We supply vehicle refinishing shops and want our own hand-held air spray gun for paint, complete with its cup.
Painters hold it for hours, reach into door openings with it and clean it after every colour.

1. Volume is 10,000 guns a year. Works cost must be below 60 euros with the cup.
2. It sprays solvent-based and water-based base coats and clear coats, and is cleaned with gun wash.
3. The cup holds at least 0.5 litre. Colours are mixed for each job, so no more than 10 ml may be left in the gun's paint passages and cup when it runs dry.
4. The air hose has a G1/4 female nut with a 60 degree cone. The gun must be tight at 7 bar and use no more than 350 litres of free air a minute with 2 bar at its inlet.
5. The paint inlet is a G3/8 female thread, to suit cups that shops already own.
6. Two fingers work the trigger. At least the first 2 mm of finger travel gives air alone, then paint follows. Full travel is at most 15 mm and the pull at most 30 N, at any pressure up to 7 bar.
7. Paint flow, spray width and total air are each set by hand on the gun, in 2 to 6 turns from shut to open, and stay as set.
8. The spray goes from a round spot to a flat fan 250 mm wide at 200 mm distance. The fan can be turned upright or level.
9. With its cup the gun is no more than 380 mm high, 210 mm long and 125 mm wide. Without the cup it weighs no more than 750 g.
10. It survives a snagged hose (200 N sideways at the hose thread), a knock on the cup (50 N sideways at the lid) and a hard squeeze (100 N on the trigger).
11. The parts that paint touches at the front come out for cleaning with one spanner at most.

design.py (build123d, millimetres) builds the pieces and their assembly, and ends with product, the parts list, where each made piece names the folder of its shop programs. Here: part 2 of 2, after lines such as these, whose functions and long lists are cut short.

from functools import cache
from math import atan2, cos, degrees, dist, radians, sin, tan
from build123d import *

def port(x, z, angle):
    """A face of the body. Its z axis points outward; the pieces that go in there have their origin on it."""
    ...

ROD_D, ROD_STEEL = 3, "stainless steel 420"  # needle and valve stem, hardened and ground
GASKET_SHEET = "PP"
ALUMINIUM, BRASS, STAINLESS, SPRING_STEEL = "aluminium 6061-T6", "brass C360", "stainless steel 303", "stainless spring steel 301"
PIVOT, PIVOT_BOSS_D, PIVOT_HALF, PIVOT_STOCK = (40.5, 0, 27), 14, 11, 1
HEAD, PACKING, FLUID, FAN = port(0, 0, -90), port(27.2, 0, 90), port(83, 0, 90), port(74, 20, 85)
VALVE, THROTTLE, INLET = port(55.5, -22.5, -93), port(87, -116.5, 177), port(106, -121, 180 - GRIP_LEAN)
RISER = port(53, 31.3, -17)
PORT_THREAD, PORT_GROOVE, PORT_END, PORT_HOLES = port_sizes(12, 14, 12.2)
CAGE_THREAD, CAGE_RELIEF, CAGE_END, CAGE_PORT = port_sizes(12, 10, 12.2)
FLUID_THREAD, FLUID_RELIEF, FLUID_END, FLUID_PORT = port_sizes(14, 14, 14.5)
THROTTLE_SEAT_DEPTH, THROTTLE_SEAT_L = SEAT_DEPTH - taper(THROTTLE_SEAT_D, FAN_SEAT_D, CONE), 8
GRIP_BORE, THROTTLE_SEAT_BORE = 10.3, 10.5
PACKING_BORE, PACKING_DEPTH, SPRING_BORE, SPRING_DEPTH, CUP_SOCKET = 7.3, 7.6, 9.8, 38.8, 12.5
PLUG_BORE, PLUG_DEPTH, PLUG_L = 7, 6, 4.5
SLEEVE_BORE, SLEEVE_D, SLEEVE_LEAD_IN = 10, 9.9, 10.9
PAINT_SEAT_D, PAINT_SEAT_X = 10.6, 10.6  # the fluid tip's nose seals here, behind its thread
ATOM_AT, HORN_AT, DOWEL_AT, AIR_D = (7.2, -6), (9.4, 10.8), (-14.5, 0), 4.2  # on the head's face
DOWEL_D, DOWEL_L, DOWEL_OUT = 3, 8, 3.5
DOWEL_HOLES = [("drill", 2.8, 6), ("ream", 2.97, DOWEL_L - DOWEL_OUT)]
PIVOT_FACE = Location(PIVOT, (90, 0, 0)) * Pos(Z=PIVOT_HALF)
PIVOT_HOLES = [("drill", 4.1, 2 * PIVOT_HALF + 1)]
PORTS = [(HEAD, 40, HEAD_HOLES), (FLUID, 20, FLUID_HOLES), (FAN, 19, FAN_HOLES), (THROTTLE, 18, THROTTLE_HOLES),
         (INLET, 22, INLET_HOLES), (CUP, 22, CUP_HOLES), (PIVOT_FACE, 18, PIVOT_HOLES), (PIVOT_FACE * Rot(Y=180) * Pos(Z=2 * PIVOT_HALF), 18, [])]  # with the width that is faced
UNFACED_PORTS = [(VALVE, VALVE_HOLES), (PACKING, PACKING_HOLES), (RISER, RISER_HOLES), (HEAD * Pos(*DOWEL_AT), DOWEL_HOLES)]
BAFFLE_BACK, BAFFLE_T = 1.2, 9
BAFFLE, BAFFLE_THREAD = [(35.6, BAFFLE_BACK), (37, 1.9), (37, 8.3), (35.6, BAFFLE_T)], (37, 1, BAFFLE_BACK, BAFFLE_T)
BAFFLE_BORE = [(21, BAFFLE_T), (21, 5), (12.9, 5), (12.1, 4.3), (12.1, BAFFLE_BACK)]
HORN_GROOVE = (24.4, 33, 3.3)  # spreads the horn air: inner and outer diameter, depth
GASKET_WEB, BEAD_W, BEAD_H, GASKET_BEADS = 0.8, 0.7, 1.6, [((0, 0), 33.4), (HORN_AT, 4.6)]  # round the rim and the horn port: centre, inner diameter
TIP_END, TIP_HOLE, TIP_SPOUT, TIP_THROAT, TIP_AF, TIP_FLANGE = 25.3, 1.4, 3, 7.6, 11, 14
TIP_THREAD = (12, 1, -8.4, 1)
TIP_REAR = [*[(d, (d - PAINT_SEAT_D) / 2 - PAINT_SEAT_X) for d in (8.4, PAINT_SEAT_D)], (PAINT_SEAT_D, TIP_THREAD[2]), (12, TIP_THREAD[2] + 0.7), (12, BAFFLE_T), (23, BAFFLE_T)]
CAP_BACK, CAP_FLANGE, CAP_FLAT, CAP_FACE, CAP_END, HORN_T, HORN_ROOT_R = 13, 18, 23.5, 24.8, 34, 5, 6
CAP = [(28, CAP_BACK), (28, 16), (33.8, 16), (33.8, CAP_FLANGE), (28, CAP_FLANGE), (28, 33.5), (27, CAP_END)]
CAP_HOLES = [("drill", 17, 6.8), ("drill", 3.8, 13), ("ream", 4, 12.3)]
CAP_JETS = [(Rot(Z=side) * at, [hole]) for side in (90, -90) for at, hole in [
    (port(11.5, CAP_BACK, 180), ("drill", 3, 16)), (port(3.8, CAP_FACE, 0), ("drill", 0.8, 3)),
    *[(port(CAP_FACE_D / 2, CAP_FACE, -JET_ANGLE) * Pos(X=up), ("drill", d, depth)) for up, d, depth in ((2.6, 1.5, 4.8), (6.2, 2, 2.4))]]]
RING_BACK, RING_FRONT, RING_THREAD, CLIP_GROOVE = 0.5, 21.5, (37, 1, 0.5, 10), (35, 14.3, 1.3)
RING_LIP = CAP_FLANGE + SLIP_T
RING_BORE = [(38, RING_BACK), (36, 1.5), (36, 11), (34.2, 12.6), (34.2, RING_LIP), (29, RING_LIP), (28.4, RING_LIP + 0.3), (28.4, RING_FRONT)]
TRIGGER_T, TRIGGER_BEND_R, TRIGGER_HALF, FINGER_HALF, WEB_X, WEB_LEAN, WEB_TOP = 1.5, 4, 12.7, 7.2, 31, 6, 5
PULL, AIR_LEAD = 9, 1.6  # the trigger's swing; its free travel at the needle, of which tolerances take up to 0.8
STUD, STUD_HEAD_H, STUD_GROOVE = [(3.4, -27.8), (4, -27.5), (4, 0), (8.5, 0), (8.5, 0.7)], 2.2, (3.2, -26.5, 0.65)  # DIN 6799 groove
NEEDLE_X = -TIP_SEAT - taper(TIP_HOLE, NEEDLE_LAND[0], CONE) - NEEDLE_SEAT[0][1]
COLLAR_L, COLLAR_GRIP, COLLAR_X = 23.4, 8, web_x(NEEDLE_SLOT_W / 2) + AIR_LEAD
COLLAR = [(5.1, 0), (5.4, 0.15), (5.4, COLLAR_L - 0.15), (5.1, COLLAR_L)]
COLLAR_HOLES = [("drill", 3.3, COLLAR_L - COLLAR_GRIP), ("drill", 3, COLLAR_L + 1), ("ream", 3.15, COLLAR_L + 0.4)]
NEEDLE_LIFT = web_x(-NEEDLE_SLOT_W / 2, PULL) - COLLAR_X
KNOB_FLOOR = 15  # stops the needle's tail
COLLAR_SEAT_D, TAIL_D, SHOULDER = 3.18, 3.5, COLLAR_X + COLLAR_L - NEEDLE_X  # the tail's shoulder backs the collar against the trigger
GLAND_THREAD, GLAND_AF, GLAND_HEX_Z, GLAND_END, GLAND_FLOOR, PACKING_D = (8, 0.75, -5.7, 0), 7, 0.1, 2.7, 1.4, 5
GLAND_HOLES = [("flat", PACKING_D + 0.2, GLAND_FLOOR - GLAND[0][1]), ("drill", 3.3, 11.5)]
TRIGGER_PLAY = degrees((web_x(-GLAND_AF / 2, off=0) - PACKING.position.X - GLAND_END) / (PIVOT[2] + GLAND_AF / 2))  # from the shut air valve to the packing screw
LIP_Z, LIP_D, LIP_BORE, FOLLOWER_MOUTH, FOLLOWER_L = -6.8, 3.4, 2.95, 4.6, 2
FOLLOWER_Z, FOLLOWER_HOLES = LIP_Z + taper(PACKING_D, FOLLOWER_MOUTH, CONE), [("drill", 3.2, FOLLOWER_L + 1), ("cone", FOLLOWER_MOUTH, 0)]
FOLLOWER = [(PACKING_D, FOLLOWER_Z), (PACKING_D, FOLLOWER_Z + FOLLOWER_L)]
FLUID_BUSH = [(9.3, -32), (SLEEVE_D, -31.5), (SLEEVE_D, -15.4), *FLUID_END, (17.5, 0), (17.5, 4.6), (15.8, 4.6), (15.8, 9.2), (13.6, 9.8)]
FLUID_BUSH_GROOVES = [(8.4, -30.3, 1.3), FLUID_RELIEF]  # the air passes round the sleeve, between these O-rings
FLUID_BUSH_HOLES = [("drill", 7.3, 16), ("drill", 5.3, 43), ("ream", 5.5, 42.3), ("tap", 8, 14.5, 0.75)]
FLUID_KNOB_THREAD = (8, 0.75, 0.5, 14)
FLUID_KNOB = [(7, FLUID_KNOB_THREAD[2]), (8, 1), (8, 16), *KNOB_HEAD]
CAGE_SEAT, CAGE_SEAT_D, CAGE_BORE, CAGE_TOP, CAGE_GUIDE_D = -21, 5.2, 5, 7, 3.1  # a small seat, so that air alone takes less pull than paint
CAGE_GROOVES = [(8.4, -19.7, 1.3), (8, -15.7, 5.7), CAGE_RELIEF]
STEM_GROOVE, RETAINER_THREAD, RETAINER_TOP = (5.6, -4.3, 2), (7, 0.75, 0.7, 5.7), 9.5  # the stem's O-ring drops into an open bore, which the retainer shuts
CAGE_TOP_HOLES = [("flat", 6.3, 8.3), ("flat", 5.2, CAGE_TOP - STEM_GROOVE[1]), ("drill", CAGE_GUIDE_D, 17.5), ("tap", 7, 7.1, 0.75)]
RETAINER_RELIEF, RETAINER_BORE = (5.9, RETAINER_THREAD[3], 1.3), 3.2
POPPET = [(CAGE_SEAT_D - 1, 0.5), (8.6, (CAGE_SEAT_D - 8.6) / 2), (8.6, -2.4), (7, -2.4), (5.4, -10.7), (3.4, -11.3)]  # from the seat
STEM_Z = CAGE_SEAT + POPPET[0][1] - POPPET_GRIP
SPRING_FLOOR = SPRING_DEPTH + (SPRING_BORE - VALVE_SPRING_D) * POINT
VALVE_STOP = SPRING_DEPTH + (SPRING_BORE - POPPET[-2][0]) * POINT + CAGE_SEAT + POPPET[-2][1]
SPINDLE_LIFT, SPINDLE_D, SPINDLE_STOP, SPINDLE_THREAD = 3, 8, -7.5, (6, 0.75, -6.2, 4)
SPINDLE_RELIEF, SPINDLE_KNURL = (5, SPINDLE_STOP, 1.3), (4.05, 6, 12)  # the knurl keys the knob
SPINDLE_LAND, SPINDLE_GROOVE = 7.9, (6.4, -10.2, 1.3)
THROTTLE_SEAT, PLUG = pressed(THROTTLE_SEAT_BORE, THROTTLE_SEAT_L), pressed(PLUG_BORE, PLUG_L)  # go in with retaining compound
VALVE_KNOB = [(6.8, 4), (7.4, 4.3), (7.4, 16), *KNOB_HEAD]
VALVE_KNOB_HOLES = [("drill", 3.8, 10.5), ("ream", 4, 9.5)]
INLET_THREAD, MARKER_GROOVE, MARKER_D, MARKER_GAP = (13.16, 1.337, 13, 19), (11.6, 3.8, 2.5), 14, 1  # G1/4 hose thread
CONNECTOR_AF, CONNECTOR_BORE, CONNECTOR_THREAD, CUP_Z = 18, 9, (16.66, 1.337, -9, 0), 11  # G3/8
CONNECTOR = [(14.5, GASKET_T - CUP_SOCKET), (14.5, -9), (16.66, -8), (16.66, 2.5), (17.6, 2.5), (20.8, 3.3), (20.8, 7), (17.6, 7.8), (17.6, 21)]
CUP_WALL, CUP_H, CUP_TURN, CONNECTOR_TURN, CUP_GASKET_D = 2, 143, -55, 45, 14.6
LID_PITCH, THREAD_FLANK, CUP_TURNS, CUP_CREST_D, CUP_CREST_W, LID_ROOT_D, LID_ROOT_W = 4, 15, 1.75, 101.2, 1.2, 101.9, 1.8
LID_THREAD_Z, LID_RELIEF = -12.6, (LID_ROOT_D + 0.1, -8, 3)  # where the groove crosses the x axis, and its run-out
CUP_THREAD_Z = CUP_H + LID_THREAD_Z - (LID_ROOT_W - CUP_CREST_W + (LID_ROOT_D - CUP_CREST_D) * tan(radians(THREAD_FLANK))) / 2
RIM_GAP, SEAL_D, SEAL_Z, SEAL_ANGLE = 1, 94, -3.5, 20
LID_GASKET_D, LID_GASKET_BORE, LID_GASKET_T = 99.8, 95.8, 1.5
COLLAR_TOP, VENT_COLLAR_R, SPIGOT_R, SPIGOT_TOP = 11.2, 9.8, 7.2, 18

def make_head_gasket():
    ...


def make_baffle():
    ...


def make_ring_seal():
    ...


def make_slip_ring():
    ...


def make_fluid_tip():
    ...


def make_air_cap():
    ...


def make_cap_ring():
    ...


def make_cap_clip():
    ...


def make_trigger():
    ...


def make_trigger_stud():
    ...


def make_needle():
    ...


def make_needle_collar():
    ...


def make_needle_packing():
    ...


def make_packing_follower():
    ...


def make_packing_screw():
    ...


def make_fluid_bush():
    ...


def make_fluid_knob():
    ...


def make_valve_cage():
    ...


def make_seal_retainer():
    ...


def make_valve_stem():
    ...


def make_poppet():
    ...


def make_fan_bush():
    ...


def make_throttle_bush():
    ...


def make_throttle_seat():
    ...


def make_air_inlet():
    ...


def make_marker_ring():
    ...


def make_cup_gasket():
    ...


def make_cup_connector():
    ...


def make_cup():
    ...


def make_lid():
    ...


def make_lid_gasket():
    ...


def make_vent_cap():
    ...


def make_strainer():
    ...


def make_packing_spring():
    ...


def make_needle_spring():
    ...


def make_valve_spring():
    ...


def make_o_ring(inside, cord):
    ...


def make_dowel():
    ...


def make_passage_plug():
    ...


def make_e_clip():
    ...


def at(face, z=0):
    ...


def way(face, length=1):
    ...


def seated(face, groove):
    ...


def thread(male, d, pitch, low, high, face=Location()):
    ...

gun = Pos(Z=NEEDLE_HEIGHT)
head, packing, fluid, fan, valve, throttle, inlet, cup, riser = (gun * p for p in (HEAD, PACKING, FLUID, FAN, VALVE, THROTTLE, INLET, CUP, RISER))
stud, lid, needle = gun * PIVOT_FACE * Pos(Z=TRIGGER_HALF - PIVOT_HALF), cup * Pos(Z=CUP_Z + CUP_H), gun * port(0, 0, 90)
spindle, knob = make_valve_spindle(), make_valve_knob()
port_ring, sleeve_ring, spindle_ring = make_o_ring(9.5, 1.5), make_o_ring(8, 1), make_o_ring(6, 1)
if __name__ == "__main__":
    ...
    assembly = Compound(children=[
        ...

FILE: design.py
        riser * Pos(Z=PLUG_L - PLUG_DEPTH) * make_passage_plug(),  # Passage plug-1
        head * Pos(*DOWEL_AT, DOWEL_OUT - DOWEL_L) * make_dowel(),  # Dowel-1

        head * Pos(Z=BAFFLE_BACK / 2) * make_head_gasket(),  # Head gasket-1
        head * make_baffle(),  # Baffle-1
        head * make_ring_seal(),  # Ring seal-1
        head * make_fluid_tip(),  # Fluid tip-1
        head * make_air_cap(),  # Air cap-1
        head * Pos(Z=CAP_FLANGE) * make_slip_ring(),  # Slip ring-1
        head * Rot(Z=11) * make_cap_ring(),  # Cap ring-1
        seated(head, CLIP_GROOVE) * make_cap_clip(),  # Cap clip-1
        gun * make_trigger(),  # Trigger-1
        stud * make_trigger_stud(),  # Trigger stud-1
        stud * Pos(Z=STUD_GROOVE[1]) * make_e_clip(),  # E-clip-1
        needle * Pos(Z=NEEDLE_X) * make_needle(),  # Needle-1
        needle * Pos(Z=COLLAR_X) * make_needle_collar(),  # Needle collar-1
        needle * Pos(Z=COLLAR_X + COLLAR_L) * make_needle_spring(),  # Needle spring-1
        packing * make_needle_packing(),  # Needle packing-1
        packing * make_packing_follower(),  # Packing follower-1
        packing * Pos(Z=FOLLOWER[1][1]) * make_packing_spring(),  # Packing spring-1
        packing * Rot(Z=30) * make_packing_screw(),  # Packing screw-1
        fluid * Rot(Z=25) * make_fluid_bush(),  # Fluid bush-1
        fluid * make_fluid_knob(),  # Fluid knob-1
        valve * make_valve_cage(),  # Valve cage-1
        valve * make_seal_retainer(),  # Seal retainer-1
        valve * Pos(Z=STEM_Z) * make_valve_stem(),  # Valve stem-1
        valve * Pos(Z=CAGE_SEAT) * make_poppet(),  # Poppet-1
        valve * Pos(Z=-SPRING_FLOOR) * make_valve_spring(),  # Valve spring-1
        fan * Rot(Z=20) * make_fan_bush(),  # Fan bush-1
        throttle * make_throttle_bush(),  # Throttle bush-1
        throttle * Pos(Z=-THROTTLE_SEAT_DEPTH) * make_throttle_seat(),  # Throttle seat-1
        *[face * spindle for face in (fan, throttle)],  # Valve spindle
        *[face * knob for face in (fan, throttle)],  # Valve knob
        inlet * make_air_inlet(),  # Air inlet-1
        inlet * Pos(Z=MARKER_GROOVE[1] + 0.1) * Rot(Z=-145) * make_marker_ring(),  # Marker ring-1
        *[seated(face, PORT_GROOVE) * port_ring for face in (inlet, throttle, fan, valve)],  # Port O-ring
        seated(fluid, FLUID_RELIEF) * make_o_ring(12, 1.5),  # Bush O-ring-1
        *[seated(face, grooves[0]) * sleeve_ring for face, grooves in ((valve, CAGE_GROOVES), (fluid, FLUID_BUSH_GROOVES))],  # Sleeve O-ring
        *[seated(face, SPINDLE_GROOVE) * spindle_ring for face in (fan, throttle)],  # Spindle O-ring
        seated(valve, STEM_GROOVE) * make_o_ring(2.8, 1.5),  # Stem O-ring-1
        cup * Pos(Z=-CUP_SOCKET) * make_cup_gasket(),  # Cup gasket-1
        cup * Rot(Z=CONNECTOR_TURN) * make_cup_connector(),  # Cup connector-1
        cup * Pos(Z=CUP_Z) * Rot(Z=CUP_TURN) * make_cup(),  # Cup-1
        cup * Pos(Z=CONNECTOR[-1][1]) * make_strainer(),  # Strainer-1
        lid * Rot(Z=CUP_TURN) * make_lid(),  # Lid-1
        lid * Pos(Z=-LID_GASKET_T) * make_lid_gasket(),  # Lid gasket-1
        lid * make_vent_cap(),  # Vent cap-1
    ])

    def made(material, finish, *threads, **more):
        return {"material": material, "finish": finish, **({"threads": list(threads)} if threads else {}), **more}

    def o_ring(size, compound="FKM"):
        return {"bought": f"ORING {size}", "material": f"rubber {compound}", "finish": "black rubber"}

    def put(name, face, travel):
        return {"put": [name], "from": way(face, travel / abs(travel)), "travel": abs(travel)}

    def group(name, first, *steps):
        return {"group": name, "steps": [{"put": [first]}, *steps]}

    def needle_valve(name, face, bush, n, ring):
        return [group(f"{name} spindle", f"Valve spindle-{n}", put(f"Spindle O-ring-{n}", face, -30)),
                group(name, bush, put(ring, face, -16), put(f"@{name} spindle", face, -30), put(f"Valve knob-{n}", face, 15)),
                put(f"@{name}", face, 45)]

    def knob_joint(name, face, pitch, travel, holds_by, **more):
        return {"name": name, "type": "screw", "on": "gun", "moves": name, "at": at(face), "axis": way(face, -1), "pitch": pitch,
                "range": [360 * mm / pitch for mm in travel], "holds_by": holds_by, **more}

    def fit(d, size, z, face=Location(), **more):
        return {"at": at(face, z), "d": d, "size": size, **more}

    def skin(d, z, face=Location()):
        return at(face * Pos(Y=d / 2), z)

    def drawing(datums, *features, general="ISO 2768-mK"):
        return {"general": general, "datums": [skin(*datum) for datum in datums], "features": list(features)}

    def level(d, z, place, face=Location()):
        return {"at": skin(d, z, face), "place": place}

    def band(d, z, either_way):
        return {"at": skin(d, z), "size": [-either_way, either_way]}

    def fitting(*features, relief=PORT_GROOVE):
        return drawing([(15, 0), (relief[0], -1)], fit(relief[0], "h9", -1, ra=1.6), *features)

    def sleeve(d, low, width):
        return fit(SLEEVE_D, "h8", low + width + 1, position=0.04), fit(d, "h9", low + width / 2, ra=1.6)

    WHITE, BLACK = "#f0f0ee plastic", "black anodised"
    FINE, MOULDED = "ISO 2768-fH", "ISO 20457 TG6"
    port_thread, shut = thread(True, *PORT_THREAD), 360 * SPINDLE_LIFT / SPINDLE_THREAD[1]
    body_threads = [thread(False, hole[1], hole[3], -hole[2], 0, face) for face, *_, holes in PORTS + UNFACED_PORTS for hole in holes if hole[0] == "tap"]
    pieces = {
        "Body": made(ALUMINIUM, "aluminium", *body_threads),
        "Passage plug": made(ALUMINIUM, "aluminium"),
        "Head gasket": made("LDPE", "black plastic", flexible=True),
        "Baffle": made(BRASS, "nickel", thread(True, *BAFFLE_THREAD)),
        "Ring seal": made("LDPE", WHITE, flexible=True),
        "Slip ring": made("PTFE", WHITE),
        "Fluid tip": made(STAINLESS, "stainless steel", thread(True, *TIP_THREAD)),
        "Air cap": made(BRASS, "nickel"),
        "Cap ring": made(ALUMINIUM, BLACK, thread(False, *RING_THREAD)),
        "Cap clip": made(SPRING_STEEL, "stainless steel", flexible=True),
        "Trigger": made("steel C45", "chrome"),
        "Trigger stud": made("stainless steel 304", "stainless steel"),
        "Needle": made(ROD_STEEL, "stainless steel"),
        "Needle collar": made(STAINLESS, "stainless steel"),
        "Needle spring": made(SPRING_STEEL, "stainless steel"),
        "Needle packing": made("PTFE", WHITE),
        "Packing follower": made(STAINLESS, "stainless steel"),
        "Packing spring": made(SPRING_STEEL, "stainless steel"),
        "Packing screw": made(BRASS, "nickel", thread(True, *GLAND_THREAD)),
        "Fluid bush": made(BRASS, "nickel", thread(True, *FLUID_THREAD), thread(False, *FLUID_KNOB_THREAD[:2], FLUID_BUSH[-1][1] - FLUID_BUSH_HOLES[-1][2], FLUID_BUSH[-1][1])),
        "Fluid knob": made(ALUMINIUM, BLACK, thread(True, *FLUID_KNOB_THREAD)),
        "Valve cage": made(BRASS, "chrome", thread(True, *CAGE_THREAD), thread(False, *RETAINER_THREAD[:2], CAGE_TOP - CAGE_TOP_HOLES[-1][2], CAGE_TOP)),
        "Seal retainer": made(BRASS, "chrome", thread(True, *RETAINER_THREAD)),
        "Valve stem": made(ROD_STEEL, "stainless steel"),
        "Poppet": made("acetal (POM)", WHITE),
        "Valve spring": made(SPRING_STEEL, "stainless steel"),
        "Fan bush": made(BRASS, "chrome", port_thread, thread(False, *SPINDLE_THREAD[:2], SPINDLE_STOP, 0)),
        "Throttle bush": made(BRASS, "chrome", port_thread, thread(False, *SPINDLE_THREAD[:2], SPINDLE_STOP, 0)),
        "Throttle seat": made(ALUMINIUM, "aluminium"),
        "Valve spindle": made(ALUMINIUM, "aluminium", thread(True, *SPINDLE_THREAD)),
        "Valve knob": made(ALUMINIUM, BLACK),
        "Air inlet": made(BRASS, "chrome", port_thread, thread(True, *INLET_THREAD)),
        "Marker ring": made("PP", "#e0260e plastic", flexible=True),
        "Cup gasket": made(GASKET_SHEET, WHITE),
        "Cup connector": made(BRASS, "nickel", thread(True, *CONNECTOR_THREAD)),
        "Cup": made("PP", WHITE),
        "Lid": made("PP", WHITE),
        "Lid gasket": made("foam", WHITE),  # closed-cell polyethylene
        "Vent cap": made("LDPE", WHITE),
    }
    product = {
        "name": "Gravity-feed paint spray gun",
        "yearly": 10000,
        "pieces": {
            **{name: {"folder": name.lower().replace(" ", "_"), **piece} for name, piece in pieces.items()},
            "Dowel": {"bought": f"ISO2338 {DOWEL_D}x{DOWEL_L}", "material": "stainless steel 304", "finish": "stainless steel"},
            "E-clip": {"bought": "DIN6799 3.2", "material": SPRING_STEEL, "finish": "stainless steel"},
            "Port O-ring": o_ring("9.5x1.5"), "Bush O-ring": o_ring("12x1.5"), "Sleeve O-ring": o_ring("8x1"), "Spindle O-ring": o_ring("6x1"),  # in air only
            "Stem O-ring": o_ring("2.8x1.5", "FFKM"),  # the stem carries gun wash in to it
            "Strainer": {"bought": "push-in nylon mesh paint strainer", "material": "PA6", "finish": WHITE, "grams": 1},
        },
        "bodies": {
            "gun": ["Body-1"], "trigger": ["Trigger-1"], "needle": ["Needle-1", "Needle collar-1"], "air valve": ["Valve stem-1", "Poppet-1"],
            "fluid control": ["Fluid knob-1"], "fan valve": ["Valve spindle-1", "Valve knob-1", "Spindle O-ring-1"],
            "throttle": ["Valve spindle-2", "Valve knob-2", "Spindle O-ring-2"],
            "cap ring": ["Cap ring-1", "Slip ring-1", "Cap clip-1"], "air cap": ["Air cap-1"], "lid": ["Lid-1", "Lid gasket-1", "Vent cap-1"],
        },
        "joins": [
            ["Dowel-1", "Body-1", "press"], ["Needle collar-1", "Needle-1", "press"], ["Poppet-1", "Valve stem-1", "overmould"],
            ["Passage plug-1", "Body-1", "press"], ["Throttle seat-1", "Body-1", "press"], ["Ring seal-1", "Baffle-1", "press"],
            ["Valve knob-1", "Valve spindle-1", "press"], ["Valve knob-2", "Valve spindle-2", "press"],
            ["Cap clip-1", "Cap ring-1", "snap"], ["E-clip-1", "Trigger stud-1", "snap"], ["Marker ring-1", "Air inlet-1", "snap"],
            ["Cup-1", "Cup connector-1", "overmould"], ["Strainer-1", "Cup connector-1", "press"], ["Vent cap-1", "Lid-1", "snap"],
        ],
        "joints": [
            {"name": "trigger", "type": "hinge", "on": "gun", "moves": "trigger", "at": at(stud, -TRIGGER_HALF), "axis": way(stud), "range": [-TRIGGER_PLAY, PULL]},
            {"name": "needle", "type": "slide", "on": "gun", "moves": "needle", "at": at(needle, COLLAR_X), "axis": way(needle), "range": [0, NEEDLE_LIFT]},
            {"name": "air valve", "type": "slide", "on": "gun", "moves": "air valve", "at": at(valve), "axis": way(valve, -1), "range": [0, VALVE_STOP]},
            knob_joint("fluid control", fluid, FLUID_KNOB_THREAD[1], (FLUID_KNOB[0][1] - FLUID_BUSH[-1][1] - 0.2, NEEDLE_LIFT), ["Needle spring-1", "Fluid knob-1"], comes_out=True),
            knob_joint("fan valve", fan, SPINDLE_THREAD[1], (0, SPINDLE_LIFT), ["Spindle O-ring-1", "Fan bush-1"]),
            knob_joint("throttle", throttle, SPINDLE_THREAD[1], (0, SPINDLE_LIFT), ["Spindle O-ring-2", "Throttle bush-1"]),
            {"name": "cap ring", "type": "screw", "on": "gun", "moves": "cap ring", "at": at(head), "axis": way(head), "pitch": RING_THREAD[1], "range": [0, 360 * BAFFLE_T / RING_THREAD[1]], "comes_out": True},
            {"name": "air cap", "type": "hinge", "on": "cap ring", "moves": "air cap", "at": at(head), "axis": way(head), "after": {"cap ring": 90}, "holds_by": ["Slip ring-1", "Air cap-1"]},
            {"name": "lid", "type": "screw", "on": "gun", "moves": "lid", "at": at(lid), "axis": way(lid), "pitch": LID_PITCH, "range": [0, 360 * (CUP_TURNS + 1.25)], "comes_out": True},
        ],
        "stops": [
            {"joint": "trigger", "at": -TRIGGER_PLAY, "between": ["Trigger-1", "Packing screw-1"]},
            {"joint": "needle", "at": 0, "between": ["Needle-1", "Fluid tip-1"]},
            {"joint": "needle", "at": NEEDLE_LIFT, "between": ["Needle-1", "Fluid knob-1"]},
            {"joint": "air valve", "at": 0, "between": ["Poppet-1", "Valve cage-1"]},
            {"joint": "air valve", "at": VALVE_STOP, "between": ["Poppet-1", "Body-1"]},
            {"joint": "fan valve", "at": 0, "between": ["Valve spindle-1", "Fan bush-1"]},
            {"joint": "fan valve", "at": shut, "between": ["Valve spindle-1", "Body-1"]},
            {"joint": "throttle", "at": 0, "between": ["Valve spindle-2", "Throttle bush-1"]},
            {"joint": "throttle", "at": shut, "between": ["Valve spindle-2", "Throttle seat-1"]},
        ],
        "followers": [
            {"joint": "air valve", "between": ["Valve stem-1", "Trigger-1"], "toward": -1},
            {"joint": "needle", "between": ["Needle collar-1", "Trigger-1"], "toward": -1},
        ],
        "springs": [
            {"copy": "Needle spring-1", "from": ["needle", at(needle, COLLAR_X + COLLAR_L)], "to": ["fluid control", at(fluid, KNOB_FLOOR)]},
            {"copy": "Packing spring-1", "from": ["gun", at(packing, FOLLOWER[1][1])], "to": ["gun", at(packing, GLAND_FLOOR)]},
            {"copy": "Valve spring-1", "from": ["gun", at(valve, -SPRING_FLOOR)], "to": ["air valve", at(valve, CAGE_SEAT + POPPET[2][1])]},
        ],
        "order": [
            {"put": ["Body-1"]}, put("Passage plug-1", riser, 12), put("Dowel-1", head, 10), put("Throttle seat-1", throttle, 55),
            group("inlet", "Air inlet-1", put("Port O-ring-1", inlet, -16), put("Marker ring-1", inlet, 20)), put("@inlet", inlet, 18),
            *needle_valve("throttle", throttle, "Throttle bush-1", 2, "Port O-ring-2"),
            *needle_valve("fan valve", fan, "Fan bush-1", 1, "Port O-ring-3"),
            put("Valve spring-1", valve, 105),
            group("stem", "Valve stem-1", put("Poppet-1", valve, -12)),  # poppet and cup come out of their moulds on their inserts
            group("air valve", "Valve cage-1", put("Stem O-ring-1", valve, 13), put("Seal retainer-1", valve, 11),
                  put("Port O-ring-4", valve, -25), put("Sleeve O-ring-1", valve, -6), put("@stem", valve, -50)),
            {"put": ["@air valve"], "path": [way(valve, 33), [0, -40, 0]]},
            group("packing", "Packing screw-1", *[put(name, packing, -11) for name in ("Packing spring-1", "Packing follower-1", "Needle packing-1")]),
            {"put": ["@packing"], "path": [way(packing, 12), [0, -30, 0]]},
            put("Trigger-1", port(0, 0, WEB_LEAN), -110), put("Trigger stud-1", stud, 30), {"put": ["E-clip-1"], "from": [-1, 0, 0], "travel": 8},
            put("Head gasket-1", head, 10), put("Baffle-1", head, 10), put("Ring seal-1", head, 10), put("Fluid tip-1", head, 28),
            group("fluid bush", "Fluid bush-1", put("Bush O-ring-1", fluid, -35), put("Sleeve O-ring-2", fluid, -6)), put("@fluid bush", fluid, 75),
            group("needle", "Needle-1", put("Needle collar-1", needle, -85)), put("@needle", needle, 150),
            put("Needle spring-1", needle, 65), put("Fluid knob-1", fluid, 40),
            group("cap", "Cap ring-1", put("Slip ring-1", head, -20), put("Air cap-1", head, -40), put("Cap clip-1", head, -15)), put("@cap", head, 30),
            put("Cup gasket-1", cup, 20), group("cup", "Cup connector-1", put("Cup-1", cup, 12), put("Strainer-1", cup, 150)), put("@cup", cup, 20),
            group("lid", "Lid-1", put("Lid gasket-1", lid, -18), put("Vent cap-1", lid, 12)), {**put("@lid", lid, 20), "lead": LID_PITCH, "at": at(lid)},
        ],
        "show": [
            {"move": {"trigger": PULL}, "seconds": 1}, {"move": {"trigger": 0}, "seconds": 0.7},
            {"move": {"cap ring": 90, "fan valve": 720, "throttle": 720}, "seconds": 1.5},
            {"move": {"cap ring": 0, "air cap": 90}, "seconds": 0.8}, {"move": {"trigger": PULL}, "seconds": 1}, {"move": {"trigger": 0}, "seconds": 0.7},
        ],
        "stands": False,
        "tolerances": {
            "Body": drawing([(30, 0, HEAD), (PACKING_BORE, 0.5 - PACKING_DEPTH, PACKING)], fit(DOWEL_HOLES[1][1], "H7", -2, HEAD * Pos(*DOWEL_AT), position=0.1),
                            level(PAINT_SEAT_D + 0.2, -PAINT_SEAT_X, 0.05, HEAD), level(15, 0, 0.1, VALVE),
                            fit(SLEEVE_BORE, "H8", -29.5, FLUID, position=0.1, ra=0.8), fit(SLEEVE_BORE, "H8", -19, VALVE, ra=0.8), fit(PLUG_BORE, "H7", -4, RISER),
                            fit(THROTTLE_SEAT_BORE, "H7", -THROTTLE_SEAT_DEPTH - 4, THROTTLE), fit(PIVOT_HOLES[0][1], "H11", -PIVOT_HALF, PIVOT_FACE, position=0.2),
                            fit(FLUID_PORT[0][1], "H10", -1.2, FLUID, ra=1.6), *[fit(PORT_HOLES[0][1], "H10", -1.2, face, ra=1.6) for face in (FAN, VALVE, THROTTLE, INLET)]),

            "Fluid tip": drawing([(22, BAFFLE_T), (TIP_THREAD[0], 7)], fit(TIP_THREAD[0], "h9", 4), level(8.25, TIP_REAR[0][1], 0.04),
                                 fit(TIP_HOLE, [0, 0.05], TIP_END - 0.2, position=0.05), fit(TIP_SPOUT, "h8", TIP_END - 1, position=0.08),
                                 level(16.7, TIP_FLANGE, 0.03), level(2.2, TIP_END, 0.03), general=FINE),  # with the cap's, the spout stands 0.3 to 0.7 proud

            "Air cap": drawing([(31, CAP_FLANGE), (CAP_HOLES[0][1], 17)], fit(CAP_HOLES[-1][1], "H8", CAP_FACE - 0.5, position=0.08),
                               fit(CAP[4][0], "h10", 20), fit(CAP[2][0], "h11", 17), level(27, CAP_BACK, 0.03), level(5.5, CAP_FACE, 0.03), general=FINE),
            "Cap ring": drawing([(31, RING_LIP), (RING_BORE[3][0], 17)], *[fit(RING_BORE[3][0], "H10", z, ra=1.6) for z in (13.5, 17)], fit(RING_BORE[-1][0], "H11", 20.5)),
            "Baffle": drawing([(22, BAFFLE_T)], fit(BAFFLE_BORE[-1][0], "H9", 3), fit(HORN_GROOVE[1], "H10", 8), level(30, BAFFLE_BACK, 0.04)),
            "Head gasket": drawing([(34, -BEAD_H / 2)], level(34, BEAD_H / 2, 0.07), general=MOULDED),
            "Needle": drawing([(ROD_D, 40)], fit(ROD_D, "h6", 40, ra=0.4), fit(COLLAR_SEAT_D, "h6", SHOULDER - 4), general=FINE),
            "Needle collar": drawing([(COLLAR[1][0], 12)], fit(COLLAR_HOLES[-1][1], "H7", COLLAR_L - 4), fit(COLLAR[1][0], "h8", 12), general=FINE),
            "Trigger stud": drawing([(6, 0)], fit(STUD[1][0], "h10", -10)),
            "Fluid bush": fitting(*sleeve(*FLUID_BUSH_GROOVES[0]), fit(FLUID_BUSH_HOLES[2][1], "H8", -27), relief=FLUID_RELIEF),
            "Valve cage": fitting(*sleeve(*CAGE_GROOVES[0]), fit(CAGE_GUIDE_D, "H10", -7), fit(STEM_GROOVE[0], "H9", STEM_GROOVE[1] + 1, ra=1.6),
                                  level(7, CAGE_SEAT, 0.05)),
            "Seal retainer": drawing([(10, CAGE_TOP)], fit(RETAINER_BORE, "H11", 4)),
            "Valve stem": drawing([(ROD_D, 30)], fit(ROD_D, "h7", 30, ra=0.4), general=FINE),
            **dict.fromkeys(("Fan bush", "Throttle bush"), fitting(fit(SPINDLE_D, "H8", -10, ra=0.8))),
            **{name: drawing([(d, -2)], fit(d, "h7", -2)) for name, d in (("Throttle seat", THROTTLE_SEAT[1][0]), ("Passage plug", PLUG[1][0]))},
            "Valve spindle": drawing([(SPINDLE_LAND, -12)], fit(SPINDLE_LAND, "h8", -12), fit(SPINDLE_GROOVE[0], "h9", SPINDLE_GROOVE[1] + 0.6, ra=1.6),
                                     fit(SPINDLE_KNURL[0], "h8", 5)),
            "Valve knob": drawing([(VALVE_KNOB[1][0], 10)], fit(VALVE_KNOB_HOLES[1][1], "H7", 8), fit(VALVE_KNOB[1][0], "h10", 10)),
            "Air inlet": fitting(),
            "Cup": drawing([(97, CUP_H - RIM_GAP)], band(CUP_CREST_D, CUP_THREAD_Z + 0.3 * LID_PITCH, 0.3), general=MOULDED),
            "Lid": drawing([(97, 0)], band(LID_ROOT_D, LID_THREAD_Z + 0.3 * LID_PITCH, 0.15), band(98.7, LID_THREAD_Z + 0.75 * LID_PITCH, 0.3),
                           *[band(2 * r + 0.1, z, 0.1) for r, z in ((SPIGOT_R, 12.5), (SPIGOT_R, 15.3), (VENT_COLLAR_R, 9))], general=MOULDED),
            "Packing screw": drawing([(4.2, GLAND_FLOOR)], fit(GLAND_HOLES[0][1], "H11", -3)),
            "Needle packing": drawing([(PACKING_D, -7.5)], fit(LIP_BORE, [-0.03, 0.02], -6), fit(PACKING_D, "h11", -7.5)),
            "Packing follower": drawing([(4, FOLLOWER[1][1])], fit(PACKING_D, "h11", FOLLOWER_Z + 1), fit(FOLLOWER_HOLES[0][1], "H11", FOLLOWER[1][1] - 0.3)),
        },
        "spec": {
            "size": [190, 110, 345], "grams": 650, "mates": [["Air inlet-1", "G1/4"], ["Body-1", "G3/8"]],  # size with the cup, mass without its 140 g
            "work": [{"drive": "trigger", "by": "finger", "out": "needle", "travel": 2.6}],
            "loads": [{"in": "Body-1", "bar": 7}, {"joint": "trigger", "newtons": 100}, {"on": "Air inlet-1", "newtons": 200, "way": [1, 0, 0], "at": at(inlet, 18)},
                      {"on": "Cup-1", "newtons": 50, "way": [0, 1, 0], "at": skin(SEAL_D, -20, lid)}],
            "flows": [
                {"of": "air", "bar": 7, "in": at(inlet, 17), "out": at(head * Pos(X=TIP_SPOUT), CAP_FACE - 2.3), "open": {"trigger": PULL}, "shut": {"trigger": 0}},
                {"of": "air", "bar": 7, "in": at(inlet, 17), "out": at(head * CAP_JETS[3][0], -0.5), "open": {"trigger": PULL},
                 "shut": {"trigger": PULL, "fan valve": shut}},
                {"of": "air", "bar": 7, "in": at(inlet, 17), "out": at(valve, 3 - SPRING_FLOOR), "open": {"throttle": 0}, "shut": {"throttle": shut}},
                {"of": "paint", "bar": 0.02, "in": at(lid, -20), "out": at(head, TIP_END - 0.3), "open": {"trigger": PULL}, "shut": {"trigger": 0}},
            ],
        },
    }
